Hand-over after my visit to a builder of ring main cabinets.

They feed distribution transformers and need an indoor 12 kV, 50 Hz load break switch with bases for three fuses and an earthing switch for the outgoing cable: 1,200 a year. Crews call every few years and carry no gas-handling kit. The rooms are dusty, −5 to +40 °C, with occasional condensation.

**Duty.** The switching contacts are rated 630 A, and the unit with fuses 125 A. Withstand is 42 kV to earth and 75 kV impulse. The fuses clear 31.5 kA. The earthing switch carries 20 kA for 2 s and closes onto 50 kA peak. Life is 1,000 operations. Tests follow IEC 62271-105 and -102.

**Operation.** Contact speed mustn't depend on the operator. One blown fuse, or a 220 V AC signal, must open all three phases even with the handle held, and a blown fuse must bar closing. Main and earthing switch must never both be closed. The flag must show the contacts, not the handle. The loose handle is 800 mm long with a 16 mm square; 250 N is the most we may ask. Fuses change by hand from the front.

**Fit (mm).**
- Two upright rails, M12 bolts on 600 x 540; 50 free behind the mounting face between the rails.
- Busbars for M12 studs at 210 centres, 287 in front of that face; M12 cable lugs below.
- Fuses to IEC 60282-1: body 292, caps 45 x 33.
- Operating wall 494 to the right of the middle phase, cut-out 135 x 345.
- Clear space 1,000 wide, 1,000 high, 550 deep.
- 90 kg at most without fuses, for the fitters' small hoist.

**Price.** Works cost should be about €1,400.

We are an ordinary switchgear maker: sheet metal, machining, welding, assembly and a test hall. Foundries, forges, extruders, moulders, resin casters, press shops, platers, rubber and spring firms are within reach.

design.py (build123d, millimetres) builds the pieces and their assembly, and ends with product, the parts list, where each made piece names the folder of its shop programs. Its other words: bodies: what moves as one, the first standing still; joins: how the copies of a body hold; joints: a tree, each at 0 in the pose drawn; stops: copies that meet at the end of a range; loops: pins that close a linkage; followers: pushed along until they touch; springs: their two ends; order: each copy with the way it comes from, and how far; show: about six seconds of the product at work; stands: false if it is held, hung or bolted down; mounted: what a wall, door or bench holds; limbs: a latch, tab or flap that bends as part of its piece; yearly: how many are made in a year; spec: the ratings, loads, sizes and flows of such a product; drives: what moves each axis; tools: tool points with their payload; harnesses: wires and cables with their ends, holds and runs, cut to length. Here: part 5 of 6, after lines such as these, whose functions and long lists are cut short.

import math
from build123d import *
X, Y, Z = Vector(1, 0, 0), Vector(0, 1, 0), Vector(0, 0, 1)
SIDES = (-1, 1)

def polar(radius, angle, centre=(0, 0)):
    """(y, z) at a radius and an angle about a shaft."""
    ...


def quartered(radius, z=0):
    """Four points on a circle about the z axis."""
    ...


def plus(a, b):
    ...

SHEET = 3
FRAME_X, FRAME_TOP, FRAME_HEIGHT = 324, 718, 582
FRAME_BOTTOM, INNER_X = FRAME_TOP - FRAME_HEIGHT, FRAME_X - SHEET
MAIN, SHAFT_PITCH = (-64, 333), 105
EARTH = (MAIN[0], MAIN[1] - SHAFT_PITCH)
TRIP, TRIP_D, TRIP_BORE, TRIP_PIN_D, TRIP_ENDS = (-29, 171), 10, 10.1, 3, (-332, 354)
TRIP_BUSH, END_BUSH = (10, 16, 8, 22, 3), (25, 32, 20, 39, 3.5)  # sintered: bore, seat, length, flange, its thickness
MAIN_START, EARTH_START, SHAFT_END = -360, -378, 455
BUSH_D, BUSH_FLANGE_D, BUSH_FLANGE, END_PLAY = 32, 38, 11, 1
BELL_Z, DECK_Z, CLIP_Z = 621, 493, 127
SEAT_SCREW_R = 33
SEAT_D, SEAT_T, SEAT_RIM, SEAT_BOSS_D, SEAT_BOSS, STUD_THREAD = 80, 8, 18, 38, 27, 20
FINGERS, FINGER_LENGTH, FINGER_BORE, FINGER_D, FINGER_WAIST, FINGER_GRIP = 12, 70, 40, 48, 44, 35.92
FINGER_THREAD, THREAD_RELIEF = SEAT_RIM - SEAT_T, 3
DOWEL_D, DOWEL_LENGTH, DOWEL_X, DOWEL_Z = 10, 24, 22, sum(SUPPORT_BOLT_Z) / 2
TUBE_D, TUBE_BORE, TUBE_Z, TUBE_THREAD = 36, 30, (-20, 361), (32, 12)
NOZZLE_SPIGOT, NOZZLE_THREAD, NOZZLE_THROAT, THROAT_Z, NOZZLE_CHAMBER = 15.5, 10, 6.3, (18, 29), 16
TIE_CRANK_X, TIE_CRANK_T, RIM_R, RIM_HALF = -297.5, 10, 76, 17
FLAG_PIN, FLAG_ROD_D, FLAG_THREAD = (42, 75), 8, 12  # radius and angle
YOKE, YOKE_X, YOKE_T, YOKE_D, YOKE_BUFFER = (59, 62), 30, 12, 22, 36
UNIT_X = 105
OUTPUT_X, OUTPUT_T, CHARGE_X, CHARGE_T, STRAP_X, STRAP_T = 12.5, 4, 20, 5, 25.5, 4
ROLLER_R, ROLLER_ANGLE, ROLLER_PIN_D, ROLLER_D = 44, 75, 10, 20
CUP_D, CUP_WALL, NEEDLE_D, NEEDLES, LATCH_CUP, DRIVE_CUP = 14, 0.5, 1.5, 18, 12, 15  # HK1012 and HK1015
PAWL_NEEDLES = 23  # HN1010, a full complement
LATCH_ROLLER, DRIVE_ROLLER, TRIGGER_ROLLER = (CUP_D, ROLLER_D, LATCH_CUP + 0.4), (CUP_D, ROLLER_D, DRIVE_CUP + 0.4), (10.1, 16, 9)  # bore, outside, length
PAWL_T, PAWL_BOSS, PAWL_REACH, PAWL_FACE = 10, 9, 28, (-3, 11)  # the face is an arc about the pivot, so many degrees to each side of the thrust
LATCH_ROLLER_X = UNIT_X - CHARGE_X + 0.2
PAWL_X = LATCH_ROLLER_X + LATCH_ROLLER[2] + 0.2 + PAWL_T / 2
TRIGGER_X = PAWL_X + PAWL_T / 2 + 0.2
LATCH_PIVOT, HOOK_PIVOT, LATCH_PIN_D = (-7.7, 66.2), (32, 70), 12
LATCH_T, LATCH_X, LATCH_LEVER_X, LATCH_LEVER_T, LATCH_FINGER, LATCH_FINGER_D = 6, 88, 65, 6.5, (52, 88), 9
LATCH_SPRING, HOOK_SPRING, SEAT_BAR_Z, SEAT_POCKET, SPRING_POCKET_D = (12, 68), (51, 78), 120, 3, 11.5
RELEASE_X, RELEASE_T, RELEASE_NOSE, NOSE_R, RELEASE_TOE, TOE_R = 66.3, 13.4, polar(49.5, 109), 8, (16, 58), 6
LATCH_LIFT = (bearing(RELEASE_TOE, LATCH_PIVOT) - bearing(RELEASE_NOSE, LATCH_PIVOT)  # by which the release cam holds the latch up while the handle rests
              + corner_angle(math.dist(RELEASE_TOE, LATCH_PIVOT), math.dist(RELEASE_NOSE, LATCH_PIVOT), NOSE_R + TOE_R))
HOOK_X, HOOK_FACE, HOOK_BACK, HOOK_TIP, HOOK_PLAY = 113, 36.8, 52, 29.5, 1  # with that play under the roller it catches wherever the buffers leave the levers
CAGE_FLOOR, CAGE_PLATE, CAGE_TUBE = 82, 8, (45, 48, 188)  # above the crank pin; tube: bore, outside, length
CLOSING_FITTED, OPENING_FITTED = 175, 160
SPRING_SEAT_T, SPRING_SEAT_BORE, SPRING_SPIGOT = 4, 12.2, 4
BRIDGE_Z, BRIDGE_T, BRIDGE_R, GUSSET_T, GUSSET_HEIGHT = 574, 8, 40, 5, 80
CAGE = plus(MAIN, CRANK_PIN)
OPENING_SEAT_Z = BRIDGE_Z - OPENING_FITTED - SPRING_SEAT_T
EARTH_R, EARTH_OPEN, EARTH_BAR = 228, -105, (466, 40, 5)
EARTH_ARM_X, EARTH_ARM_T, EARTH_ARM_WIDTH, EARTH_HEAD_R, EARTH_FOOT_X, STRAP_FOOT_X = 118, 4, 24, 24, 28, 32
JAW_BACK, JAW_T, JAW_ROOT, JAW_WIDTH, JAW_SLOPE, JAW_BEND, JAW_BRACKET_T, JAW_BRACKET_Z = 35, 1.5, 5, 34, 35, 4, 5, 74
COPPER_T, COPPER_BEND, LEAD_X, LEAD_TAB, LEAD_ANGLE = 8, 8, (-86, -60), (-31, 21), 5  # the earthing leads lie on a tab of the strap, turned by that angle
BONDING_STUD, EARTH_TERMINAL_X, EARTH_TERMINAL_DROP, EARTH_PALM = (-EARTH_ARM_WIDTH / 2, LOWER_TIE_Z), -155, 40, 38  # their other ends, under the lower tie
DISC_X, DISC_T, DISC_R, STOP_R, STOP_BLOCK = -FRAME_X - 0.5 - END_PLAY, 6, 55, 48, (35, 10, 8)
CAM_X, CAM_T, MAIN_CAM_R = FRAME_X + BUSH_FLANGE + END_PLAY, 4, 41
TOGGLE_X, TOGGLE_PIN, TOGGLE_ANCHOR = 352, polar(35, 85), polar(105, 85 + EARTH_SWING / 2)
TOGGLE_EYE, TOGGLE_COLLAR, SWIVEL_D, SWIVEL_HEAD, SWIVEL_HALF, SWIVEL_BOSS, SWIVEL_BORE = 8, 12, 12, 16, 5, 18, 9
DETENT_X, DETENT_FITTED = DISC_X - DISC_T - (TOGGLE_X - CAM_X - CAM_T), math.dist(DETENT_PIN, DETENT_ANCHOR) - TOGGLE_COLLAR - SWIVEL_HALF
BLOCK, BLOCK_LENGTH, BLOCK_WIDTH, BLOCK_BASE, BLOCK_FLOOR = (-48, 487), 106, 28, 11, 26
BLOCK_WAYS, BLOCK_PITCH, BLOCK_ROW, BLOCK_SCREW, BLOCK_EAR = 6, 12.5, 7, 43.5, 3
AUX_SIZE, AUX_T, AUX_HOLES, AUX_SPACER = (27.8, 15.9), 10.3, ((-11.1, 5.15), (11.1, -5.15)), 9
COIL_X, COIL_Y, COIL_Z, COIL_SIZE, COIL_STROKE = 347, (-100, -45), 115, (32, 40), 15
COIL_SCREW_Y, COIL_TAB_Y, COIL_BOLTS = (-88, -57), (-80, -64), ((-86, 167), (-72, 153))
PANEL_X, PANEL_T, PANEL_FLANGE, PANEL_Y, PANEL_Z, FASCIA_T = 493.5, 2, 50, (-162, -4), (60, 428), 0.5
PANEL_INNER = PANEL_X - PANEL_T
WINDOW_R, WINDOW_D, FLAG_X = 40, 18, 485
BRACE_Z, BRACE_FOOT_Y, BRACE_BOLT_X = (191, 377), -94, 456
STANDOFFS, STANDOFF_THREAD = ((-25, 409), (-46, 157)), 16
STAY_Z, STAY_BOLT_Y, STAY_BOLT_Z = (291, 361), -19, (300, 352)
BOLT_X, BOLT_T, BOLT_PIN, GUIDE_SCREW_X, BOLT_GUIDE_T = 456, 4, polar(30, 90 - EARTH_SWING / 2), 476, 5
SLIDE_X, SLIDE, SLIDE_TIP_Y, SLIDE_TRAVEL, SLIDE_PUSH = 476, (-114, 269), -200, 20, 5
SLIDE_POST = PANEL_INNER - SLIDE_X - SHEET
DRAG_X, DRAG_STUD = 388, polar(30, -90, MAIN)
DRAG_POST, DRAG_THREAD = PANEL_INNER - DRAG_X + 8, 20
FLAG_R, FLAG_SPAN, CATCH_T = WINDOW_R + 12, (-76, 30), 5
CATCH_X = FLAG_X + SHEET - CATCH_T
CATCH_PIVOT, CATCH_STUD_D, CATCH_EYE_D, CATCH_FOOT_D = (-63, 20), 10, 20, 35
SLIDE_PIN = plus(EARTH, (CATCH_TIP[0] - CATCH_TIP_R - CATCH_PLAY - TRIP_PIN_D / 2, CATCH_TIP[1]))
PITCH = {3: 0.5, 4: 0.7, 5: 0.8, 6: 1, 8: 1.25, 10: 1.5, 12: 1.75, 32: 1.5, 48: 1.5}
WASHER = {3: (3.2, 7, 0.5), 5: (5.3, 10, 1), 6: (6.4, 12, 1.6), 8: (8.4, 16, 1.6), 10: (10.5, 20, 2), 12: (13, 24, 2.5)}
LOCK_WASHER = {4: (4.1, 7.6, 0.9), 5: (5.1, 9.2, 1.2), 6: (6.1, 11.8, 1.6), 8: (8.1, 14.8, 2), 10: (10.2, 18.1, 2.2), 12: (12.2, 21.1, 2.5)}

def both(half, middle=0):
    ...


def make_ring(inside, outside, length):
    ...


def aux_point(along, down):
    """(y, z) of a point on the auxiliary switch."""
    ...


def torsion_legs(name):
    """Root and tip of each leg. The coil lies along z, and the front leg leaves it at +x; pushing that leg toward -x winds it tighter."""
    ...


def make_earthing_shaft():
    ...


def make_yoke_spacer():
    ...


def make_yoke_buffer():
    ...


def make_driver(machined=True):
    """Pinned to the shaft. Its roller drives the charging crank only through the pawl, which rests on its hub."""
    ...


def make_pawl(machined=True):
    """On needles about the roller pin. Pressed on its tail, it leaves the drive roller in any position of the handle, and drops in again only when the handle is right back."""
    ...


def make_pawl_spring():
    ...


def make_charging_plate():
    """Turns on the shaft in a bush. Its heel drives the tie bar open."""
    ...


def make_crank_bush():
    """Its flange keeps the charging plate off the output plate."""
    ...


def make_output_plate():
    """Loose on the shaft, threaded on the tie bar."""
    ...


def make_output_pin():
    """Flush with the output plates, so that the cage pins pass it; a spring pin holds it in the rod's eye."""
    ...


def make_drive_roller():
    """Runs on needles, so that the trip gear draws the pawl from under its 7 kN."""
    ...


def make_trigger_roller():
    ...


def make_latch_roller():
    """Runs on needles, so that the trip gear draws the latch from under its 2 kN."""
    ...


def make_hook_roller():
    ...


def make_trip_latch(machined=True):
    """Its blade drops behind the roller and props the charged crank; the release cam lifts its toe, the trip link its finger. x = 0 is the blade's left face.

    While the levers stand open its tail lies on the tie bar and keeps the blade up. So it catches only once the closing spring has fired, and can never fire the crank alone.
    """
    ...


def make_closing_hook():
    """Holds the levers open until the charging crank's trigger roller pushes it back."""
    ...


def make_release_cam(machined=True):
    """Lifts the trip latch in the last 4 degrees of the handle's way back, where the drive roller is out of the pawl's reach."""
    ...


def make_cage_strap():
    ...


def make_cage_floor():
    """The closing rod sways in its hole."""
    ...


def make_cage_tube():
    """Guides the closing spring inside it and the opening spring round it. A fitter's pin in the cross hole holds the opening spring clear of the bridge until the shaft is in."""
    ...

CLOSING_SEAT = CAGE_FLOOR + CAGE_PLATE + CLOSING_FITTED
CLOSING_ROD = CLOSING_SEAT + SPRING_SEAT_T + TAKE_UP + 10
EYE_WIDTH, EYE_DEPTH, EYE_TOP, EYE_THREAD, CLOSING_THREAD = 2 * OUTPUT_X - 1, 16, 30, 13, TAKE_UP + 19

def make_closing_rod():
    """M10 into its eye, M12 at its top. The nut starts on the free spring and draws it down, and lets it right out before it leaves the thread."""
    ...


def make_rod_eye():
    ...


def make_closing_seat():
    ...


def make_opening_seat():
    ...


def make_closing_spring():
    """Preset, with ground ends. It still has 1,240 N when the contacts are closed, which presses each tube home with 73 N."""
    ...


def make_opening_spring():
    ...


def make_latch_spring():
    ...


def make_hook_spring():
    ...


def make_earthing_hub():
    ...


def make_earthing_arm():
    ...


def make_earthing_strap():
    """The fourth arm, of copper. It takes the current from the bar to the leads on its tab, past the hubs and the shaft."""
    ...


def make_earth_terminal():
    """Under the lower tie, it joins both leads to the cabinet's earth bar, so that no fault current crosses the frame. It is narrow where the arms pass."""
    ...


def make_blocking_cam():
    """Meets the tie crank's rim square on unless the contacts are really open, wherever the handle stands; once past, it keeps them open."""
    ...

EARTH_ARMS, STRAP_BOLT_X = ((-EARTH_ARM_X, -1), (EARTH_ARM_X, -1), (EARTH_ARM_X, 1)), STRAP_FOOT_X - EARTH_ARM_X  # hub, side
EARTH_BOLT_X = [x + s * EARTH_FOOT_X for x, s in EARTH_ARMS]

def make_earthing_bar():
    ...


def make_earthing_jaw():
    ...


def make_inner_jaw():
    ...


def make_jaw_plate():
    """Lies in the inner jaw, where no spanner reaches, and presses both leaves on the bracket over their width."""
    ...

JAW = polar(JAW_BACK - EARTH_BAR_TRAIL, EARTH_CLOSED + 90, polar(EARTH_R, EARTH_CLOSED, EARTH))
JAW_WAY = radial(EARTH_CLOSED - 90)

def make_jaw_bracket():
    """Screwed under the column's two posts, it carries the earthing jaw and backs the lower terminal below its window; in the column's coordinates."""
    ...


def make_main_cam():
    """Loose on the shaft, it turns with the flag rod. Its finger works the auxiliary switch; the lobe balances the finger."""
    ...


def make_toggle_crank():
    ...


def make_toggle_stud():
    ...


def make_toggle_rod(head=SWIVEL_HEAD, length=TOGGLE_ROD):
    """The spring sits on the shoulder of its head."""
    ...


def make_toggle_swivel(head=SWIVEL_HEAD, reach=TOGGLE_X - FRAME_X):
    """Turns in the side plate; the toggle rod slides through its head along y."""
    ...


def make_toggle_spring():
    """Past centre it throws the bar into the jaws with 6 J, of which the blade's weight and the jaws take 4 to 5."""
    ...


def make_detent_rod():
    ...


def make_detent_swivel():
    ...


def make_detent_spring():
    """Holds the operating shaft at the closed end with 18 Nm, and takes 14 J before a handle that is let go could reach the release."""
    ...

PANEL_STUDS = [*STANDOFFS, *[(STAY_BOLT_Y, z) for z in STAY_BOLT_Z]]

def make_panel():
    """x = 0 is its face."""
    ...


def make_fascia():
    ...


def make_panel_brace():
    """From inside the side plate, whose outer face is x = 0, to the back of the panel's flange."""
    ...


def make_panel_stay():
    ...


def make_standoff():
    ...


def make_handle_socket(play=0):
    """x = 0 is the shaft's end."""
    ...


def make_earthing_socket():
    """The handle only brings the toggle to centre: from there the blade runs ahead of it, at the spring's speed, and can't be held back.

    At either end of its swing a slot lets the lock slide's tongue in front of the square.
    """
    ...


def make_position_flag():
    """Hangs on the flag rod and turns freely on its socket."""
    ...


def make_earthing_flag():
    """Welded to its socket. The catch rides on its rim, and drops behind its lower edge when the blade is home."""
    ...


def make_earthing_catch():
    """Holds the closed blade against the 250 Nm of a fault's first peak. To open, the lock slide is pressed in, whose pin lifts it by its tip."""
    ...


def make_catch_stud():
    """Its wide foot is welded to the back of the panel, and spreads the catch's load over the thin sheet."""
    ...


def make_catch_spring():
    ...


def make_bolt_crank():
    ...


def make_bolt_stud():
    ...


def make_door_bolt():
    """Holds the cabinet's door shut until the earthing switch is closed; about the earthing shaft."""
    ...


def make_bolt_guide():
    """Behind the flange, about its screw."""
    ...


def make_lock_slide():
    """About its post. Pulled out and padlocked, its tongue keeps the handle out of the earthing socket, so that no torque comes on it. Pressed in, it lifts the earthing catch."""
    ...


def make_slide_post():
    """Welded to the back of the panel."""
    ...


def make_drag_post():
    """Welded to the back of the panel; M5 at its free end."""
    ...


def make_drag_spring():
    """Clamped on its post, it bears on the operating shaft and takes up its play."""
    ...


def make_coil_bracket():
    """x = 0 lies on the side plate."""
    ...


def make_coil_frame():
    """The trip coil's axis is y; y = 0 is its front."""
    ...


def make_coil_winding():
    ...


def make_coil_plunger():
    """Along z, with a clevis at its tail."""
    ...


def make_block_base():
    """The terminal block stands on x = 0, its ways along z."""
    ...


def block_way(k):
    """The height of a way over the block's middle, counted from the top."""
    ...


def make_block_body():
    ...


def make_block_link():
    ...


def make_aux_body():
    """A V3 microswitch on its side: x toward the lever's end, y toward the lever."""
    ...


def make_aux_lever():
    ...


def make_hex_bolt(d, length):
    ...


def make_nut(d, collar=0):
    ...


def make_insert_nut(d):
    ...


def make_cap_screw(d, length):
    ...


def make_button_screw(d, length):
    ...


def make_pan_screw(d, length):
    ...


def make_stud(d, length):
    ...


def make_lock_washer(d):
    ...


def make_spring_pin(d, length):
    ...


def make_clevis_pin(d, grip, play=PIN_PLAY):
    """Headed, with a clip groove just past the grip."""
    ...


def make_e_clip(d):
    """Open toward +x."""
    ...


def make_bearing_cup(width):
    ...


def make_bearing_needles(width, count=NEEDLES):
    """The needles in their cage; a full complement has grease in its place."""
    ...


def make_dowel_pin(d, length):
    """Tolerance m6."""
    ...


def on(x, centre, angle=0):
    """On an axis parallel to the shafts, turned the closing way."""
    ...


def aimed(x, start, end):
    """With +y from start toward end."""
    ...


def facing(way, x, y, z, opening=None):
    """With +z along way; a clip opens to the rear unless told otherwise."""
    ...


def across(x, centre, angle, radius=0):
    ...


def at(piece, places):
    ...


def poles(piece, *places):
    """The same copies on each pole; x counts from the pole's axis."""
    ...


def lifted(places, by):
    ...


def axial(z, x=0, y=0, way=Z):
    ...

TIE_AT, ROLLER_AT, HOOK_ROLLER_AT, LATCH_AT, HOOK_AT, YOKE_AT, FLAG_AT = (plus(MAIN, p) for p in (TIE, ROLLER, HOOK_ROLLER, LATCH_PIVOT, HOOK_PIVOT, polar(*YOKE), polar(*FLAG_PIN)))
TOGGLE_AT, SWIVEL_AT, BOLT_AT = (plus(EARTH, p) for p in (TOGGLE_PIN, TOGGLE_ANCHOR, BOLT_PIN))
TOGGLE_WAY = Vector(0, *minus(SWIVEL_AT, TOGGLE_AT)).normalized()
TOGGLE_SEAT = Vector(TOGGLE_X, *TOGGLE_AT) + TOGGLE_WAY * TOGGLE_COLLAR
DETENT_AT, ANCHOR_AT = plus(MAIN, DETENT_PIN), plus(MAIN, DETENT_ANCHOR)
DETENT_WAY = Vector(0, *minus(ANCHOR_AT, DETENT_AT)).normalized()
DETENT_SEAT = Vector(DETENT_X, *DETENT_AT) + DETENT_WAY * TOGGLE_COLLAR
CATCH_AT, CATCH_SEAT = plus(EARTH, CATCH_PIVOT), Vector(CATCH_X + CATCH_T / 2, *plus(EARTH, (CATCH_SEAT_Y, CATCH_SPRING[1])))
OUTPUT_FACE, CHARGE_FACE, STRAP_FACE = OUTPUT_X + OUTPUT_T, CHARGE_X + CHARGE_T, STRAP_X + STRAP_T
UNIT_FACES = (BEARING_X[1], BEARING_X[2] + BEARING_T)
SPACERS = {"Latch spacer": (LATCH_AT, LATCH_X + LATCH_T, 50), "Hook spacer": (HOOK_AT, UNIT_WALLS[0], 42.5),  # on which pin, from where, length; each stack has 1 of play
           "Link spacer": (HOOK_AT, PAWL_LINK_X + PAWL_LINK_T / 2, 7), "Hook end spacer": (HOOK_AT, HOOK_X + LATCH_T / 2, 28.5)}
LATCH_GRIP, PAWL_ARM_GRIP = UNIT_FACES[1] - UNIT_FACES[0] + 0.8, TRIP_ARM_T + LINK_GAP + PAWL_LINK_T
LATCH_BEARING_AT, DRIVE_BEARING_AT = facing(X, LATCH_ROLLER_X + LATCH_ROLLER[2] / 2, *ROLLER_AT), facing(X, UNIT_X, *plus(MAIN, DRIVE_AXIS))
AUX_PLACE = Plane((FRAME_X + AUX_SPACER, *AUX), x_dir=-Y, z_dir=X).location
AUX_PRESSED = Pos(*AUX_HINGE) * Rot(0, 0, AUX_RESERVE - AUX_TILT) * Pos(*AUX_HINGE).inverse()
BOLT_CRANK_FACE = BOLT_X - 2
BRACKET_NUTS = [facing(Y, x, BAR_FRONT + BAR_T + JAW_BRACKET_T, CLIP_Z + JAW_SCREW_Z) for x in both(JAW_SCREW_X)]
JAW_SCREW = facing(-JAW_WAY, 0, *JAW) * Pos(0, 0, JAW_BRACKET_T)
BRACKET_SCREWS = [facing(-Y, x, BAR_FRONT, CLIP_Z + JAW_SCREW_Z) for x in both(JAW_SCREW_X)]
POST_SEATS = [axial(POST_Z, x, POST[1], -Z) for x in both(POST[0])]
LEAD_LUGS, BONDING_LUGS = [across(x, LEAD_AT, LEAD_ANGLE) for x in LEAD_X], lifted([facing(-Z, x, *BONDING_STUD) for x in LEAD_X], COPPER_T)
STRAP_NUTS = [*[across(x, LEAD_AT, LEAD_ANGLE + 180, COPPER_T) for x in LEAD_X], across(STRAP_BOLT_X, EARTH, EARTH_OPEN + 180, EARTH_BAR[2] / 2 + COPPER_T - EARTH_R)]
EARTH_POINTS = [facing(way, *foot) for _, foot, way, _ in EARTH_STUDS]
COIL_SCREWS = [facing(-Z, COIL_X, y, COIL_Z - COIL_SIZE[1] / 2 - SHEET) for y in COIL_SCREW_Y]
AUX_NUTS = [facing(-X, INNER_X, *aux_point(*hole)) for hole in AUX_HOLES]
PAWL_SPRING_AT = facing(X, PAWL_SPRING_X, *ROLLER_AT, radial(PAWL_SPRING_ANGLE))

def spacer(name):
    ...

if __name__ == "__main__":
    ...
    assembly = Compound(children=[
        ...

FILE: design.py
        *at(make_yoke_spacer(), [facing(X * s, s * YOKE_BUFFER / 2, *YOKE_AT) for s in SIDES]),  # Yoke spacer
        facing(X, -YOKE_BUFFER / 2, *YOKE_AT) * make_yoke_buffer(),  # Yoke buffer-1

        on(UNIT_X, MAIN) * make_driver(),  # Driver-1
        DRIVE_BEARING_AT * Pos(0, 0, -DRIVE_ROLLER[2] / 2) * make_drive_roller(),  # Drive roller-1
        DRIVE_BEARING_AT * make_bearing_cup(DRIVE_CUP),  # Drive bearing cup-1
        DRIVE_BEARING_AT * make_bearing_needles(DRIVE_CUP),  # Drive bearing needles-1
        DRIVE_BEARING_AT * make_dowel_pin(ROLLER_PIN_D, 24),  # Driver pin-1
        on(RELEASE_X, MAIN) * make_release_cam(),  # Release cam-1
        *at(make_charging_plate(), [on(x, MAIN) for x in both(CHARGE_X + CHARGE_T / 2, UNIT_X)]),  # Charging plate
        *at(make_crank_bush(), [facing(X * -s, UNIT_X + s * CHARGE_X, *MAIN) for s in SIDES]),  # Crank bush
        facing(X, UNIT_X + CHARGE_FACE, *ROLLER_AT) * make_clevis_pin(10, 2 * CHARGE_FACE, play=0),  # Roller pin-1
        facing(-X, UNIT_X - CHARGE_FACE - 0.2, *ROLLER_AT) * make_e_clip(10),  # Roller pin clip-1
        on(PAWL_X, ROLLER_AT) * make_pawl(),  # Pawl-1
        facing(X, PAWL_X, *ROLLER_AT) * make_bearing_cup(PAWL_T),  # Pawl bearing cup-1
        facing(X, PAWL_X, *ROLLER_AT) * make_bearing_needles(PAWL_T, PAWL_NEEDLES),  # Pawl bearing needles-1
        PAWL_SPRING_AT * make_pawl_spring(),  # Pawl spring-1
        facing(X, TRIGGER_X, *ROLLER_AT) * make_trigger_roller(),  # Trigger roller-1
        facing(X, LATCH_ROLLER_X, *ROLLER_AT) * make_latch_roller(),  # Latch roller-1
        LATCH_BEARING_AT * make_bearing_cup(LATCH_CUP),  # Bearing cup-1
        LATCH_BEARING_AT * make_bearing_needles(LATCH_CUP),  # Bearing needles-1
        *at(make_output_plate(), [on(x, MAIN) for x in both(OUTPUT_X + OUTPUT_T / 2, UNIT_X)]),  # Output plate
        on(UNIT_X, CAGE) * make_output_pin(),  # Output pin-1
        across(UNIT_X, CAGE, 0, EYE_DEPTH / 2) * make_spring_pin(TRIP_PIN_D, EYE_DEPTH),  # Eye pin-1
        facing(X, UNIT_X - OUTPUT_X + 0.2, *HOOK_ROLLER_AT) * make_hook_roller(),  # Hook roller-1
        facing(X, UNIT_X + OUTPUT_FACE, *HOOK_ROLLER_AT) * make_clevis_pin(8, 2 * OUTPUT_FACE),  # Catch pin-1
        facing(-X, UNIT_X - OUTPUT_FACE - 0.2, *HOOK_ROLLER_AT, -Y) * make_e_clip(8),  # Catch pin clip-1
        *at(make_cage_strap(), [on(x, CAGE) for x in both(STRAP_X + STRAP_T / 2, UNIT_X)]),  # Cage strap
        *at(make_clevis_pin(10, STRAP_FACE - CHARGE_X), [facing(X * s, UNIT_X + s * STRAP_FACE, *CAGE) for s in SIDES]),  # Cage pin
        *at(make_e_clip(10), [facing(X * -s, UNIT_X + s * (CHARGE_X - 0.2), *CAGE) for s in SIDES]),  # Cage pin clip
        on(UNIT_X, plus(CAGE, (0, CAGE_FLOOR))) * make_cage_floor(),  # Cage floor-1
        on(UNIT_X, plus(CAGE, (0, CAGE_FLOOR + CAGE_PLATE))) * make_cage_tube(),  # Cage tube-1
        on(UNIT_X, CAGE) * make_closing_rod(),  # Closing rod-1
        on(UNIT_X, CAGE) * make_rod_eye(),  # Rod eye-1
        on(UNIT_X, plus(CAGE, (0, CLOSING_SEAT + SPRING_SEAT_T))) * make_insert_nut(12),  # Closing nut-1
        on(UNIT_X, plus(CAGE, (0, CLOSING_SEAT)), 180) * make_closing_seat(),  # Closing seat-1
        Pos(UNIT_X, CAGE[0], OPENING_SEAT_Z) * make_opening_seat(),  # Opening seat-1
        on(UNIT_X, plus(CAGE, (0, CAGE_FLOOR + CAGE_PLATE))) * make_closing_spring(),  # Closing spring-1
        Pos(UNIT_X, CAGE[0], BRIDGE_Z - OPENING_FITTED) * make_opening_spring(),  # Opening spring-1
        on(LATCH_X, LATCH_AT, -LATCH_LIFT) * make_trip_latch(),  # Trip latch-1
        on(HOOK_X, HOOK_AT) * make_closing_hook(),  # Closing hook-1
        *at(make_clevis_pin(LATCH_PIN_D, LATCH_GRIP), [facing(X, UNIT_FACES[1], *p) for p in (LATCH_AT, HOOK_AT)]),  # Latch pin
        *at(make_e_clip(LATCH_PIN_D), [facing(-X, UNIT_FACES[1] - LATCH_GRIP - 0.2, *p) for p in (LATCH_AT, HOOK_AT)]),  # Latch pin clip
        spacer("Latch spacer"),  # Latch spacer-1
        spacer("Hook spacer"),  # Hook spacer-1
        spacer("Link spacer"),  # Link spacer-1
        spacer("Hook end spacer"),  # Hook end spacer-1
        on(LATCH_X + LATCH_T / 2, plus(MAIN, LATCH_SPRING)) * make_latch_spring(),  # Latch spring-1
        on(HOOK_X, plus(MAIN, HOOK_SPRING)) * make_hook_spring(),  # Hook spring-1

        on(0, EARTH) * make_earthing_shaft(),  # Earthing shaft-1
        *at(make_earthing_hub(), [on(x, EARTH, EARTH_OPEN) for x in both(EARTH_ARM_X)]),  # Earthing hub
        *at(make_earthing_arm(), [on(x, EARTH, EARTH_OPEN) * Rot(Y=90 - 90 * s) for x, s in EARTH_ARMS]),  # Earthing arm
        on(-EARTH_ARM_X, EARTH, EARTH_OPEN) * make_earthing_strap(),  # Earthing strap-1
        on(TIE_CRANK_X, EARTH) * make_blocking_cam(),  # Blocking cam-1
        on(0, polar(EARTH_R, EARTH_OPEN, EARTH), EARTH_OPEN) * make_earthing_bar(),  # Earthing bar-1
        *at(make_pan_screw(6, 20), [across(x, EARTH, EARTH_OPEN, EARTH_R + EARTH_BAR[2] / 2) for x in EARTH_BOLT_X]),  # Earthing screw
        *at(make_insert_nut(6), [across(x, EARTH, EARTH_OPEN + 180, EARTH_BAR[2] / 2 + EARTH_ARM_T - EARTH_R) for x in EARTH_BOLT_X]),  # Earthing nut
        across(STRAP_BOLT_X, EARTH, EARTH_OPEN, EARTH_R + EARTH_BAR[2] / 2) * make_button_screw(8, 25),  # Strap screw-1
        *at(make_lock_washer(8), STRAP_NUTS + BONDING_LUGS),  # Lead washer
        *at(make_hex_bolt(8, 25), LEAD_LUGS),  # Lead bolt
        *at(make_nut(8), lifted(STRAP_NUTS, LOCK_WASHER[8][2])),  # Lead nut
        Pos(0, *BONDING_STUD) * make_earth_terminal(),  # Earth terminal-1
        *at(make_stud(8, 25), [facing(Z, x, *BONDING_STUD) for x in LEAD_X]),  # Bonding stud
        *at(make_nut(8), lifted(BONDING_LUGS, LOCK_WASHER[8][2])),  # Bonding nut
        *poles(make_jaw_bracket(), axial(CLIP_Z)),  # Jaw bracket
        *poles(make_ring(*WASHER[6]), *BRACKET_SCREWS),  # Bracket screw washer
        *poles(make_cap_screw(6, 20), *lifted(BRACKET_SCREWS, WASHER[6][2])),  # Bracket screw
        *poles(make_lock_washer(6), *BRACKET_NUTS),  # Bracket washer
        *poles(make_nut(6), *lifted(BRACKET_NUTS, LOCK_WASHER[6][2])),  # Bracket nut

        *poles(make_lock_washer(6), *lifted(POST_SEATS, JAW_BRACKET_T)),  # Post washer
        *poles(make_cap_screw(6, 20), *lifted(POST_SEATS, JAW_BRACKET_T + LOCK_WASHER[6][2])),  # Post screw
        *poles(make_earthing_jaw(), facing(JAW_WAY, 0, *JAW)),  # Earthing jaw
        *poles(make_inner_jaw(), facing(JAW_WAY, 0, *JAW)),  # Inner jaw
        *poles(make_lock_washer(6), JAW_SCREW),  # Jaw washer
        *poles(make_cap_screw(6, 16), *lifted([JAW_SCREW], LOCK_WASHER[6][2])),  # Jaw screw
        *poles(make_jaw_plate(), facing(JAW_WAY, 0, *JAW) * Pos(0, 0, 2 * JAW_T)),  # Jaw plate
        on(CAM_X - END_PLAY / 2, MAIN) * make_main_cam(),  # Main cam-1
        on(CAM_X, EARTH) * make_toggle_crank(),  # Toggle crank-1
        *at(make_toggle_stud(), [facing(X, CAM_X + CAM_T, *TOGGLE_AT), facing(-X, DISC_X - DISC_T, *DETENT_AT)]),  # Toggle stud
        *at(make_e_clip(8), lifted([facing(X, TOGGLE_X, *TOGGLE_AT), facing(-X, DETENT_X, *DETENT_AT)], TOGGLE_EYE / 2 + 0.2)),  # Toggle stud clip
        aimed(TOGGLE_X, TOGGLE_AT, SWIVEL_AT) * make_toggle_rod(),  # Toggle rod-1
        aimed(TOGGLE_X, SWIVEL_AT, TOGGLE_AT) * make_toggle_swivel(),  # Toggle swivel-1
        *at(make_e_clip(SWIVEL_D), lifted([facing(-X, INNER_X, *SWIVEL_AT, -Z), facing(X, -INNER_X, *ANCHOR_AT, -Z)], SWIVEL_BOSS + 0.2)),  # Toggle swivel clip
        facing(TOGGLE_WAY, *TOGGLE_SEAT) * make_toggle_spring(),  # Toggle spring-1
        aimed(DETENT_X, DETENT_AT, ANCHOR_AT) * make_detent_rod(),  # Detent rod-1
        aimed(DETENT_X, ANCHOR_AT, DETENT_AT) * Rot(Y=180) * make_detent_swivel(),  # Detent swivel-1
        facing(DETENT_WAY, *DETENT_SEAT) * make_detent_spring(),  # Detent spring-1

        Pos(PANEL_X, 0, 0) * make_panel(),  # Panel-1
        Pos(PANEL_X, 0, 0) * make_fascia(),  # Fascia-1
        *at(make_stud(6, 10), [facing(X, PANEL_INNER, *p) for p in PANEL_STUDS]),  # Panel stud
        *at(make_standoff(), [facing(X, FRAME_X, *p) for p in STANDOFFS]),  # Standoff
        *at(make_hex_bolt(6, 16), [facing(-X, INNER_X, *p) for p in STANDOFFS]),  # Standoff bolt
        Pos(FRAME_X, 0, 0) * make_panel_stay(),  # Panel stay-1
        *at(make_hex_bolt(6, 16), [facing(X, FRAME_X + PANEL_T, STAY_BOLT_Y, z) for z in STAY_BOLT_Z]),  # Stay bolt
        *at(make_insert_nut(6), [facing(-X, x, STAY_BOLT_Y, z) for x in (INNER_X, PANEL_INNER - PANEL_T) for z in STAY_BOLT_Z]),  # Stay nut
        *at(make_panel_brace(), [Pos(FRAME_X, 0, z) for z in BRACE_Z]),  # Panel brace
        *at(make_hex_bolt(6, 20), [facing(X, FRAME_X, BRACE_FOOT_Y, z) for z in BRACE_Z]),  # Brace bolt
        *at(make_insert_nut(6), [facing(-X, INNER_X - SHEET, BRACE_FOOT_Y, z) for z in BRACE_Z]),  # Brace nut
        *at(make_ring(*WASHER[8]), [facing(-Y, BRACE_BOLT_X, PANEL_Y[0], z) for z in BRACE_Z]),  # Flange washer
        *at(make_hex_bolt(8, 20), [facing(-Y, BRACE_BOLT_X, PANEL_Y[0] - WASHER[8][2], z) for z in BRACE_Z]),  # Flange bolt
        *at(make_insert_nut(8), [facing(Y, BRACE_BOLT_X, PANEL_Y[0] + PANEL_T + SHEET, z) for z in BRACE_Z]),  # Flange nut
        on(SHAFT_END, MAIN) * make_handle_socket(),  # Handle socket-1
        on(SHAFT_END, EARTH) * make_earthing_socket(),  # Earthing socket-1
        on(FLAG_X, MAIN) * make_position_flag(),  # Position flag-1
        on(CATCH_X, EARTH) * make_earthing_flag(),  # Earthing flag-1
        on(CATCH_X, EARTH) * make_earthing_catch(),  # Earthing catch-1
        facing(-X, PANEL_INNER, *CATCH_AT) * make_catch_stud(),  # Catch stud-1
        facing(-X, CATCH_X - 0.2, *CATCH_AT) * make_e_clip(CATCH_STUD_D),  # Catch stud clip-1
        facing(-Y, *CATCH_SEAT) * make_stud(4, 10),  # Spring stud-1
        facing(Y, *CATCH_SEAT) * make_catch_spring(),  # Catch spring-1
        on(BOLT_CRANK_FACE - SHEET, EARTH) * make_bolt_crank(),  # Bolt crank-1
        facing(X, BOLT_CRANK_FACE, *BOLT_AT) * make_bolt_stud(),  # Bolt stud-1
        facing(X, BOLT_X + BOLT_T + 0.2, *BOLT_AT, -Z) * make_e_clip(6),  # Bolt stud clip-1
        on(BOLT_X, EARTH) * make_door_bolt(),  # Door bolt-1
        Pos(GUIDE_SCREW_X, PANEL_Y[0] + PANEL_T, EARTH[1]) * make_bolt_guide(),  # Bolt guide-1
        facing(-Y, GUIDE_SCREW_X, PANEL_Y[0], EARTH[1]) * make_pan_screw(4, 8),  # Guide screw-1
        on(SLIDE_X, SLIDE) * make_lock_slide(),  # Lock slide-1
        facing(X, CATCH_X + CATCH_T, *SLIDE_PIN) * make_spring_pin(TRIP_PIN_D, 16),  # Slide pin-1
        facing(-X, PANEL_INNER, *SLIDE) * make_slide_post(),  # Slide post-1
        facing(-X, SLIDE_X, *SLIDE) * make_ring(*WASHER[6][:2], 0.5),  # Wave washer-1
        facing(-X, SLIDE_X - 0.5, *SLIDE) * make_pan_screw(6, 12),  # Slide screw-1
        facing(-X, PANEL_INNER, *DRAG_STUD) * make_drag_post(),  # Drag post-1
        *at(make_nut(5), [facing(X * s, DRAG_X + s, *DRAG_STUD) for s in SIDES]),  # Drag nut
        on(DRAG_X, DRAG_STUD) * make_drag_spring(),  # Drag spring-1

        Pos(FRAME_X, 0, 0) * make_coil_bracket(),  # Coil bracket-1
        *at(make_hex_bolt(6, 16), [facing(X, FRAME_X + SHEET, *p) for p in COIL_BOLTS]),  # Coil bolt
        *at(make_insert_nut(6), [facing(-X, INNER_X, *p) for p in COIL_BOLTS]),  # Coil nut
        *at(make_stud(4, 10), [place * Rot(X=180) for place in EARTH_POINTS]),  # Earth stud
        *at(make_lock_washer(4), EARTH_POINTS),  # Earth lock washer
        *at(make_nut(4), lifted(EARTH_POINTS, LOCK_WASHER[4][2])),  # Earth nut
        Pos(COIL_X, COIL_Y[0], COIL_Z) * make_coil_frame(),  # Coil frame-1
        facing(Y, COIL_X, COIL_Y[0] + 3, COIL_Z) * make_coil_winding(),  # Coil winding-1
        facing(Y, COIL_X, COIL_Y[0], COIL_Z) * make_coil_plunger(),  # Coil plunger-1
        *at(make_lock_washer(4), COIL_SCREWS),  # Coil washer
        *at(make_pan_screw(4, 8), lifted(COIL_SCREWS, LOCK_WASHER[4][2])),  # Coil screw
        on(FRAME_X, BLOCK) * make_block_base(),  # Block base-1
        on(FRAME_X, BLOCK) * make_block_body(),  # Block body-1
        *at(make_block_link(), [Pos(FRAME_X + BLOCK_FLOOR, BLOCK[0], BLOCK[1] + block_way(k + 1)) for k in range(BLOCK_WAYS)]),  # Block link
        *at(make_pan_screw(4, 25), [facing(X, FRAME_X + BLOCK_BASE + BLOCK_EAR, BLOCK[0], z) for z in both(BLOCK_SCREW, BLOCK[1])]),  # Block screw
        *at(make_insert_nut(4), [facing(-X, INNER_X, BLOCK[0], z) for z in both(BLOCK_SCREW, BLOCK[1])]),  # Block nut
        AUX_PLACE * make_aux_body(),  # Aux body-1
        AUX_PLACE * AUX_PRESSED * make_aux_lever(),  # Aux lever-1
        *at(make_ring(3.2, 6, AUX_SPACER), [facing(X, FRAME_X, *aux_point(*hole)) for hole in AUX_HOLES]),  # Aux spacer
        *at(make_pan_screw(3, 30), [facing(X, FRAME_X + AUX_SPACER + AUX_T, *aux_point(*hole)) for hole in AUX_HOLES]),  # Aux screw
        *at(make_ring(*WASHER[3]), AUX_NUTS),  # Aux washer
        *at(make_insert_nut(3), lifted(AUX_NUTS, WASHER[3][2])),  # Aux nut
    ])


# ---------------------------------------------------------------- Product

POLES = (1, 2, 3)
RED, DARK_RED, LEVER_RED, SLEEVE_RED = "#b8462a plastic", "#7c2e2c plastic", "#ac281e plastic", "#c4261c plastic"
GREY, PALE_GREEN, ZINC, YELLOW, BLACK, SILVER = "#d3d6da paint", "#b2bfae paint", "zinc steel", "#c9bd86 zinc", "blackened steel", "silver"
S235, S355, C45, TURNING, CASE = "mild steel S235", "structural steel S355", "steel C45", "free-cutting steel 11SMnPb30", "case-hardening steel 16MnCr5"
COPPER, BRASS, EPOXY, PBT = "copper ETP", "brass C360", "cast epoxy", "PBT-GF30 V0"

MADE = [
    (S355, GREY, "Left plate, Right plate"),
    (S235, GREY, "Top beam, Middle beam, Lower tie, Trip lug, Bearing plate, Fork plate, Seat bar, Stop bar, Earth lug, Spring bridge, Bridge gusset, Beam rib, Back plate, Swivel boss, End boss, Stop block"),
    (EPOXY, RED, "Bell, Support, Column"), (EPOXY, "#96382c plastic", "Strut"), (EPOXY, LEVER_RED, "Lever"), ("PC V0", "clear", "Hood"),
    (BRASS, "brass", "Bell insert, Deck insert, Post insert, Clip insert, Lever guide"),
    (COPPER, SILVER, "Terminal seat, Contact housing, Contact tube, Spider, Upper bar, Lower terminal, Jaw bracket, Earthing bar, Earthing strap, Earth terminal"),
    ("copper CuCr1Zr", SILVER, "Contact fingers, Arcing socket, Earthing jaw, Inner jaw"), ("tungsten-copper contact", "copper", "Arcing pin, Arcing tip"), ("phosphor bronze", "bronze", "Crank bush"),
    ("phosphor bronze", SILVER, "Fuse clip, Tube clevis"), ("stainless spring steel 301", "stainless steel", "Clip bail, Drag spring, Shutter spring, Trip spring, Pawl spring"),
    ("PTFE", "#963a3c plastic", "Nozzle"), ("phenolic laminate", "brown plastic", "Piston"), ("pultruded GRP", "#c8c890 plastic", "Piston stem"), ("G10 laminate", "#c8c890 plastic", "Buffer plate"),
    (PBT, DARK_RED, "Striker flap, Striker link, Bell crank, Trip rod, Trip lever"), ("BMC", "#e4e2da plastic", "Diaphragm, Shutter"),
    ("PA6-GF30", SLEEVE_RED, "Shaft bush"), ("PA6", SLEEVE_RED, "Left sleeve, Long sleeve, Short sleeve, Right sleeve, Spacer ring"),
    ("rubber PU", "#9a9a9a rubber", "Yoke buffer, Tie buffer, Closing buffer, Opening buffer"), ("PA6 V0", "white plastic", "Guide shoe"), ("silicone", "#b5482f rubber", "Valve disc"),
    (C45, YELLOW, "Operating shaft, Earthing shaft, Trip shaft"), (C45, ZINC, "Lever rod, Closing rod, Rod eye, Output pin, Toggle rod, Detent rod"), (C45, BLACK, "Driver"),
    (S355, ZINC, "Tie bar, Tie crank, Charging plate, Output plate, Cage strap, Blocking cam, Pawl link, Earthing arm"),
    (CASE, BLACK, "Pawl, Release cam, Closing hook, Drive roller, Trigger roller, Latch roller, Hook roller"), ("alloy steel 42CrMo4", BLACK, "Trip latch"),
    (S235, BLACK, "Yoke arm, Yoke spacer, Trip link, Trip arm, Pawl arm, Link guide"),
    (S235, ZINC, "Clamp plate, Jaw plate, Tie bracket, Coil lever, Cage floor, Cage tube, Opening seat, Earthing hub, Door bolt, Bolt guide, Lock slide, Panel stay, Coil bracket"),
    (S355, YELLOW, "Interlock disc, Earthing disc, Toggle crank, Handle socket, Earthing socket, Earthing flag, Earthing catch"), (S235, YELLOW, "Cam hub, Main cam, Toggle stud, Position flag, Flag rod, Bolt crank, Bolt stud"), ("stainless steel 304", "stainless steel", "Drag post"),
    (TURNING, YELLOW, "Closing seat, Toggle swivel, Detent swivel, Standoff"), (TURNING, ZINC, "Trip collar"), (S235, "#6e5e5e paint", "Panel brace"),
    ("steel DC01", PALE_GREEN, "Panel"), (S235, PALE_GREEN, "Slide post, Catch stud"), ("aluminium 5052-H32", "#8aa6d2 paint", "Fascia"),
    ("spring steel", ZINC, "Closing spring, Opening spring"), ("spring steel", BLACK, "Latch spring, Hook spring, Catch spring"), ("spring steel", YELLOW, "Toggle spring, Detent spring"),
]
STANDARD = {  # what has neither lock washer nor insert nut is set with thread glue
    "ISO4017 M10x40": "Support bolt", "ISO4017 M10x20": "Bell bolt", "ISO4017 M8x45": "Link bolt", "ISO4017 M8x25": "Lead bolt", "ISO4017 M8x20": "Flange bolt", "ISO4017 M8x16": "Clip bolt", "ISO4017 M6x20": "Brace bolt",
    "ISO4017 M6x16": "Standoff bolt, Coil bolt, Guide bolt, Stay bolt", "ROD M12x45": "Terminal stud", "ROD M6x30": "Tie stud", "ISO4762 M5x65": "Crank screw",
    "ISO4762 M5x25": "Seat screw", "ISO4762 M5x16": "Bar screw, Lever screw", "ISO4762 M5x10": "Collar screw", "ISO4762 M6x30": "Column screw", "ISO4762 M6x20": "Bracket screw, Post screw", "ISO4762 M6x16": "Jaw screw", "ISO4762 M8x35": "Hub screw",
    "ISO7380 M8x25": "Strap screw", "ISO7045 M5x55": "Strut screw", "ISO7045 M6x20": "Earthing screw", "ISO7045 M6x12": "Slide screw",
    "ISO7045 M4x25": "Block screw", "ISO7045 M4x8": "Guide screw, Coil screw", "ISO7045 M3x30": "Aux screw", "ISO7045 M3x8": "Valve screw",
    "ISO4032 M12": "Terminal nut", "ISO4032 M8": "Lead nut, Bonding nut, Link lock nut", "ISO4032 M6": "Bracket nut", "ISO4032 M5": "Drag nut", "ISO4032 M4": "Earth nut",
    "ISO7040 M12": "Closing nut", "ISO7040 M8": "Link nut, Flange nut", "ISO7040 M6": "Earthing nut, Stay nut, Brace nut, Coil nut, Guide nut, Tie nut", "ISO7040 M5": "Strut nut, Crank nut, Flag nut",
    "ISO10511 M4": "Block nut", "ISO10511 M3": "Aux nut", "DIN137 M6": "Wave washer", "ORING 24.7x3": "Piston ring",
    "ISO7089 M12": "Terminal washer", "ISO7089 M10": "Bell washer", "ISO7089 M8": "Flange washer", "ISO7089 M6": "Column washer, Bracket screw washer", "ISO7089 M5": "Seat washer", "ISO7089 M3": "Valve washer, Aux washer",
    "DIN6799 3.2": "Flap pin clip, Link pin clip, Rod pin clip, Shutter pin clip", "DIN6799 5": "Arm pin clip, Pawl link pin clip, Bolt stud clip",
    "DIN6799 6": "Tube pin clip, Catch pin clip, Toggle stud clip",
    "DIN6799 8": "Trip shaft clip, Roller pin clip, Cage pin clip, Catch stud clip", "DIN6799 9": "Latch pin clip, Toggle swivel clip",
}
YELLOW_FASTENERS = "Terminal nut, Seat screw, Clip bolt, Bracket screw, Bracket screw washer, Jaw screw, Post screw, Crank screw, Strut screw, Hub screw, Flange bolt, Flange washer"
BLACK_FASTENERS = "Brace bolt, Brace nut, Drag nut, Link bolt, Link lock nut, Link nut, Collar screw, Tie stud, Tie nut"
LOCK_WASHERS = {"Terminal lock washer": (12, 4), "Support washer": (10, 2.5), "Clip washer, Lead washer": (8, 1.6), "Bracket washer, Jaw washer, Post washer": (6, 0.9), "Bar washer": (5, 0.4), "Earth lock washer, Coil washer": (4, 0.2)}  # thread, grams
CLEVIS_PINS = {"Tube pin": "8 x 23", "Flap pin": "4 x 61", "Shutter pin": "4 x 61", "Link pin": "4 x 11", "Rod pin": "4 x 13", "Arm pin": "6 x 12", "Roller pin": "10 x 53, hardened to 58 HRC and ground",
               "Pawl link pin": "6 x 14", "Catch pin": "8 x 36", "Cage pin": "10 x 12", "Latch pin": "12 x 106"}
TRIP_COIL, TERMINAL_BLOCK, AUX_SWITCH = "push solenoid 220 V 50 Hz AC 1 A, stroke 15, 40 N, with clevis and return spring", "barrier terminal block 6 ways M4, 600 V 25 A", "lever microswitch V3, roller lever 25 mm, 10 A 250 V AC"


def thread(d, start, way, length, male=False):
    return {"male": male, "d": d, "pitch": PITCH[d], "from": Vector(start), "to": Vector(start) + Vector(way) * length}


def copies(names, *numbers):
    """Of each piece in a comma-separated list, the copies with those numbers, or the first."""
    return [f"{name}-{k}" for name in names.split(", ") for k in numbers or (1,)]


def of_pole(pole, names, each=1):
    return copies(names, *range((pole - 1) * each + 1, pole * each + 1))


def joined(how, holder, *others):
    return [[other, holder, how] for other in others]


def put(names, way=None, travel=40):
    return {"put": names, "from": way, "travel": travel} if way else {"put": names}


def one_by_one(names, way, travel=40):
    return [put([name], way, travel) for name in names]


def built(group, steps, way, travel=40):
    """Built aside, then put in as one."""
    return [{"group": group, "steps": steps}, put([f"@{group}"], way, travel)]


def pinned(name, numbers, way, clip_way=-Y, travel=40):
    return [put(copies(name, *numbers), way, travel), put(copies(f"{name} clip", *numbers), clip_way, 15)]


def hinge(name, on_body, x, centre, axis=-X, **more):
    return {"name": name, "type": "hinge", "on": on_body, "moves": name, "at": [x, *centre], "axis": axis, **more}


def slide(name, on_body, x, centre, axis, **more):
    return {**hinge(name, on_body, x, centre, axis, **more), "type": "slide"}


def stroke(handle, crank, switch, seconds):
    return {"move": {"handle": handle, "charging crank": crank, "switch": switch}, "seconds": seconds}


def wound(copy, name, body, place, base="frame"):
    """A torsion spring whose front leg presses on a body and whose rear leg lies on its base."""
    ahead, behind = ((place * Pos(tip)).position for _, tip in torsion_legs(name))
    return {"copy": copy, "from": [body, ahead], "to": [base, behind]}


def earth_wire(name, studs, *run, **holds):
    ends = {end: {"on": holder, "by": "ring M4", "at": foot, "out": out, "row": way} for end, (holder, foot, way, out) in zip(("part", "frame"), studs)}
    return {"name": name, "ends": ends, "holds": holds, "runs": [["part", *run, "frame"]], "wires": [["PE", "part.1", "frame.1", "2.5 mm2 green-yellow"]]}


def loop(first, second, x, centre, along=None):
    return {"between": [first, second], "at": [x, *centre], "axis": X, **({"type": "slot", "along": along} if along else {})}


pieces = {name: {"folder": name.lower().replace(" ", "_"), "material": material, "finish": finish} for material, finish, names in MADE for name in names.split(", ")}
pieces["Disc hub"] = pieces["Earthing hub"] | {"finish": YELLOW}
pieces |= {name: {"bought": part} for part, names in STANDARD.items() for name in names.split(", ")}
pieces |= {name: {"bought": f"clevis pin with clip groove {size}", "material": "alloy steel 42CrMo4", "finish": ZINC} for name, size in CLEVIS_PINS.items()}
pieces |= {name: {"bought": "spring lock washer M{}, DIN 127 B, {} x {} x {}".format(d, *LOCK_WASHER[d]), "material": ZINC, "finish": ZINC, "grams": grams}
           for names, (d, grams) in LOCK_WASHERS.items() for name in names.split(", ")}
pieces |= {name: {"bought": f"weld stud ISO 13918 M{d} x {length}", "material": S235, "finish": ZINC, "threads": [thread(d, (0, 0, 0), -Z, length, True)]}
           for name, d, length in (("Panel stud", 6, 10), ("Bonding stud", 8, 25), ("Earth stud", 4, 10))}
pieces |= {name: {"bought": f"spacer sleeve 12.2 x 15 x {length:g}", "material": S235, "finish": ZINC} for name, (_, _, length) in SPACERS.items()}
pieces |= {f"{name} {part}": {"bought": f"drawn cup needle bearing {series}10{width}, 10 x 14 x {width}", "material": material, "finish": "bright steel", "grams": round(grams * width, 2)}
           for name, series, width in (("Bearing", "HK", LATCH_CUP), ("Drive bearing", "HK", DRIVE_CUP), ("Pawl bearing", "HN", PAWL_T))  # they bear 6.8, 8.8 and 11 kN at rest
           for part, material, grams in (("cup", "case-hardened sheet steel", 0.22), ("needles", "bearing steel 100Cr6 needles", 0.19))}  # grams for each mm of width
pieces |= {
    **{name: {"bought": "flanged sintered bush {} x {} x {}, flange {} x {}".format(*sizes), "material": "sintered bronze SINT-A50, oil-soaked", "finish": "bronze", "grams": grams}
       for name, sizes, grams in (("Trip bush", TRIP_BUSH, 10), ("End bush", END_BUSH, 50))},
    **{name: {"bought": f"hardened dowel pin 10 m6 x {length}, steel, ISO 8734", "material": "hardened steel 100Cr6", "finish": "bright steel", "grams": grams}
       for name, length, grams in (("Driver pin", 24, 14.7), ("Support dowel", DOWEL_LENGTH, 14.7), ("Yoke pin", 80, 49))},
    "Spring stud": {"bought": "plain weld pin ISO 13918 UT 4 x 10", "material": S235, "finish": ZINC, "grams": 1},
    "Cross pin": {"bought": "slotted spring pin ISO 8752 8 x 40, heavy duty, 42.76 kN", "material": "spring steel", "finish": "oiled spring steel", "grams": 8.9},
    "Tie pin": {"bought": "slotted spring pin ISO 8752 4 x 30, heavy duty, 11.24 kN", "material": "spring steel", "finish": "oiled spring steel", "grams": 1.8},
    **{name: {"bought": "slotted spring pin ISO 8752 3 x 16, heavy duty, 6.32 kN", "material": "spring steel", "finish": "oiled spring steel", "grams": 0.5} for name in ("Trip cross pin", "Eye pin", "Slide pin")},
    "Louvre band": {"bought": "louvre contact band 14 x 0.15, silvered, for a tube of 36", "material": "beryllium copper", "finish": SILVER, "grams": 2, "flexible": True},
    "Guide band": {"bought": "PTFE guide band 14 x 1.5, for a rod of 36", "material": "PTFE", "finish": "brown plastic", "grams": 5, "flexible": True},
    "Garter spring": {"bought": "garter spring 4 x 0.7, free bore 33", "material": "stainless steel 304", "finish": "stainless steel", "grams": 5, "flexible": True},
    "Socket spring": {"bought": "garter spring 2 x 0.35, free bore 6", "material": "stainless steel 304", "finish": "stainless steel", "grams": 0.3, "flexible": True},
    "Coil frame": {"bought": TRIP_COIL, "material": ZINC, "finish": ZINC, "grams": 160, "threads": [thread(4, (0, y - COIL_Y[0], -COIL_SIZE[1] / 2), Z, 4) for y in COIL_SCREW_Y]},
    "Coil winding": {"bought": TRIP_COIL, "material": "copper wire", "finish": "copper", "grams": 140},
    "Coil plunger": {"bought": TRIP_COIL, "material": "nickel-plated steel", "finish": ZINC, "grams": 70},
    "Block base": {"bought": TERMINAL_BLOCK, "material": "bakelite", "finish": "black plastic", "grams": 40},
    "Block body": {"bought": TERMINAL_BLOCK, "material": "PC V0", "finish": "white plastic", "grams": 35},
    "Block link": {"bought": TERMINAL_BLOCK, "material": "brass C260", "finish": "chrome", "grams": 4},
    "Aux body": {"bought": AUX_SWITCH, "material": "pbt", "finish": "black plastic", "grams": 6.1},
    "Aux lever": {"bought": AUX_SWITCH, "material": "stainless steel 304", "finish": "stainless steel", "grams": 0.84},
    "Aux spacer": {"bought": "round spacer M3 x 9, bore 3.2, outside 6, nylon", "material": "PA6", "finish": "black plastic", "grams": 0.2},
}
for fastener in YELLOW_FASTENERS.split(", "):
    pieces[fastener]["finish"] = YELLOW
for fastener in BLACK_FASTENERS.split(", "):
    pieces[fastener]["finish"] = BLACK
for wire in ("Clip bail", "Drag spring"):
    pieces[wire]["flexible"] = True
for threaded, threads in {
    "Nozzle": [thread(TUBE_THREAD[0], (0, 0, 0), -Z, NOZZLE_THREAD, True)], "Contact tube": [thread(TUBE_THREAD[0], (0, 0, TUBE_Z[1]), -Z, TUBE_THREAD[1])],
    "Contact fingers": [thread(FINGER_D, (0, 0, 0), -Z, FINGER_THREAD, True)],
    "Terminal seat": [thread(12, (0, 0, SEAT_BOSS), -Z, STUD_THREAD), thread(FINGER_D, (0, 0, -SEAT_RIM), Z, FINGER_THREAD), *[thread(5, mouth, -Z, SEAT_RIM) for mouth in quartered(SEAT_SCREW_R)]],
    "Drag post": [thread(5, (0, 0, DRAG_POST), -Z, DRAG_THREAD, True)],
    "Closing rod": [thread(12, (0, 0, CLOSING_ROD), -Z, CLOSING_THREAD, True), thread(10, (0, 0, EYE_TOP - EYE_THREAD), Z, EYE_THREAD, True)], "Rod eye": [thread(10, (0, 0, EYE_TOP), -Z, EYE_THREAD)],
    "Flag rod": [thread(5, (0, 0, -FLAG_THREAD), Z, FLAG_THREAD - 2, True)], "Slide post": [thread(6, (0, 0, 0), Z, SLIDE_POST)],
}.items():
    pieces[threaded]["threads"] = threads

MAIN_CROSS_PINS, EARTH_CROSS_PINS = copies("Cross pin", *range(1, 7)), copies("Cross pin", *range(7, 12))
bodies = {
    "frame": ["Middle beam-1"],
    "handle": [*copies("Operating shaft, Release cam, Interlock disc, Disc hub, Handle socket, Yoke pin, Yoke buffer"),
               *copies("Driver, Driver pin, Drive roller, Drive bearing cup, Drive bearing needles"),  # all rollers turn on their pins
               *copies("Left sleeve, Long sleeve, Short sleeve, Right sleeve"), *copies("Spacer ring", 1, 2, 3, 4, 5),  # these lie loose on the shaft
               *copies("Yoke arm, Yoke spacer", 1, 2), *MAIN_CROSS_PINS, *copies("Cam hub, Hub screw", 1, 2), *copies("Toggle stud, Toggle stud clip", 2)],
    "detent rod": ["Detent rod-1"],
    "detent swivel": ["Detent swivel-1", "Toggle swivel clip-2"],
    "charging crank": [*copies("Charging plate, Crank bush, Cage pin, Cage pin clip", 1, 2), *copies("Roller pin, Roller pin clip, Trigger roller, Latch roller, Bearing cup, Bearing needles")],
    "pawl": copies("Pawl, Pawl bearing cup, Pawl bearing needles"),
    "switch": [*copies("Tie bar, Tie crank, Tie bracket, Flag rod, Flag nut, Position flag, Hook roller, Catch pin, Catch pin clip"), *copies("Output plate, Tie stud, Tie nut, Tie buffer", 1, 2),
               *copies("Lever, Lever guide, Lever screw", *POLES), *copies("Tie pin", 1, 2, 3, 4)],
    "cage": [*copies("Cage floor, Cage tube, Opening seat"), *copies("Cage strap", 1, 2)],
    "closing rod": copies("Closing rod, Rod eye, Output pin, Eye pin, Closing nut, Closing seat"),
    "trip latch": ["Trip latch-1"],
    "closing hook": ["Closing hook-1"],
    "trip shaft": [*copies("Trip shaft, Trip arm, Coil lever, Arm pin, Arm pin clip, Pawl arm, Pawl link pin, Pawl link pin clip, Trip collar, Collar screw"), *copies("Trip lever", *POLES), *copies("Trip shaft clip", 1, 2),
                   *copies("Trip cross pin", *range(1, 8)), *copies("Rod pin, Rod pin clip", 2, 4, 6)],
    "trip link": ["Trip link-1"],
    "pawl link": ["Pawl link-1"],
    "trip coil": ["Coil plunger-1"],
    "earthing": [*copies("Earthing shaft, Earthing bar, Earthing strap, Strap screw, Earthing socket, Earthing flag, Earthing disc, Toggle crank, Blocking cam, Toggle stud, Toggle stud clip, Bolt crank, Bolt stud, Bolt stud clip"), *copies("Earthing hub, Lead bolt", 1, 2),
                 *copies("Earthing arm, Earthing screw, Earthing nut, Lead washer, Lead nut", 1, 2, 3), "Disc hub-2", *EARTH_CROSS_PINS, *copies("Cam hub, Hub screw", 3)],
    "toggle rod": ["Toggle rod-1"],
    "toggle swivel": copies("Toggle swivel, Toggle swivel clip"),
    "door bolt": ["Door bolt-1"],
    "lock slide": copies("Lock slide, Slide pin"),
    "earthing catch": ["Earthing catch-1"],
    "aux cam": ["Main cam-1"],
    "aux lever": ["Aux lever-1"],
}
HANGERS = ["Fork plate-1", "Bearing plate-1", "Fork plate-2"]
joins = [
    *[[beam, plate, "weld"] for beam in copies("Top beam, Middle beam, Lower tie") for plate in copies("Left plate, Right plate")],
    *joined("weld", "Middle beam-1", *HANGERS, "Stop bar-1", "Earth lug-1", "Spring bridge-1", *copies("Beam rib, Bridge gusset", 1, 2), *copies("Back plate", *POLES)), *joined("weld", "Seat bar-1", *HANGERS[1:]),
    *joined("weld", "Spring bridge-1", *copies("Bridge gusset", 1, 2)),
    *joined("weld", "Right plate-1", "Swivel boss-1"), *joined("weld", "Left plate-1", "Swivel boss-2", *copies("Stop block, End boss", 1, 2)),
    *[[*copies("End bush, End boss", k), "press"] for k in (1, 2)], *joined("press", "Left plate-1", "Trip bush-1"), *joined("press", "Right plate-1", "Trip bush-2"),
    *joined("weld", "Lower tie-1", "Trip lug-1"), *joined("press", "Trip lug-1", "Trip bush-3"),
    # The moulded bushes are only a push fit; the cam or sleeve in front of each flange keeps them in
    *joined("press", "Right plate-1", *copies("Shaft bush", 1, 2)), *[[bush, plate, "press"] for bush, plate in zip(copies("Shaft bush", 3, 4, 5), HANGERS)],
    # Spring pins and the bearings' cups are sold oversize, and drawn as they sit
    *joined("press", "Operating shaft-1", *MAIN_CROSS_PINS), *joined("press", "Earthing shaft-1", *EARTH_CROSS_PINS),
    *joined("press", "Release cam-1", "Cross pin-3"), *joined("press", "Driver-1", "Cross pin-4"), *joined("press", "Latch roller-1", "Bearing cup-1"),
    *joined("press", "Drive roller-1", "Drive bearing cup-1"), *joined("press", "Driver-1", "Driver pin-1"), *joined("press", "Pawl-1", "Pawl bearing cup-1"), *joined("press", "Eye pin-1", "Rod eye-1", "Output pin-1"),
    *[[*copies("Crank bush, Charging plate", k), "press"] for k in (1, 2)], *joined("press", "Yoke pin-1", *copies("Yoke arm", 1, 2)),
    *joined("press", "Trip shaft-1", *copies("Trip cross pin", *range(1, 8))), *joined("press", "Tie bar-1", *copies("Tie pin", 1, 2, 3, 4), *copies("Tie buffer", 1, 2)),
    *joined("press", "Block body-1", *copies("Block link", *range(1, BLOCK_WAYS + 1))),  # they come fixed in the bought block
    *joined("weld", "Tie bar-1", *copies("Output plate", 1, 2)),
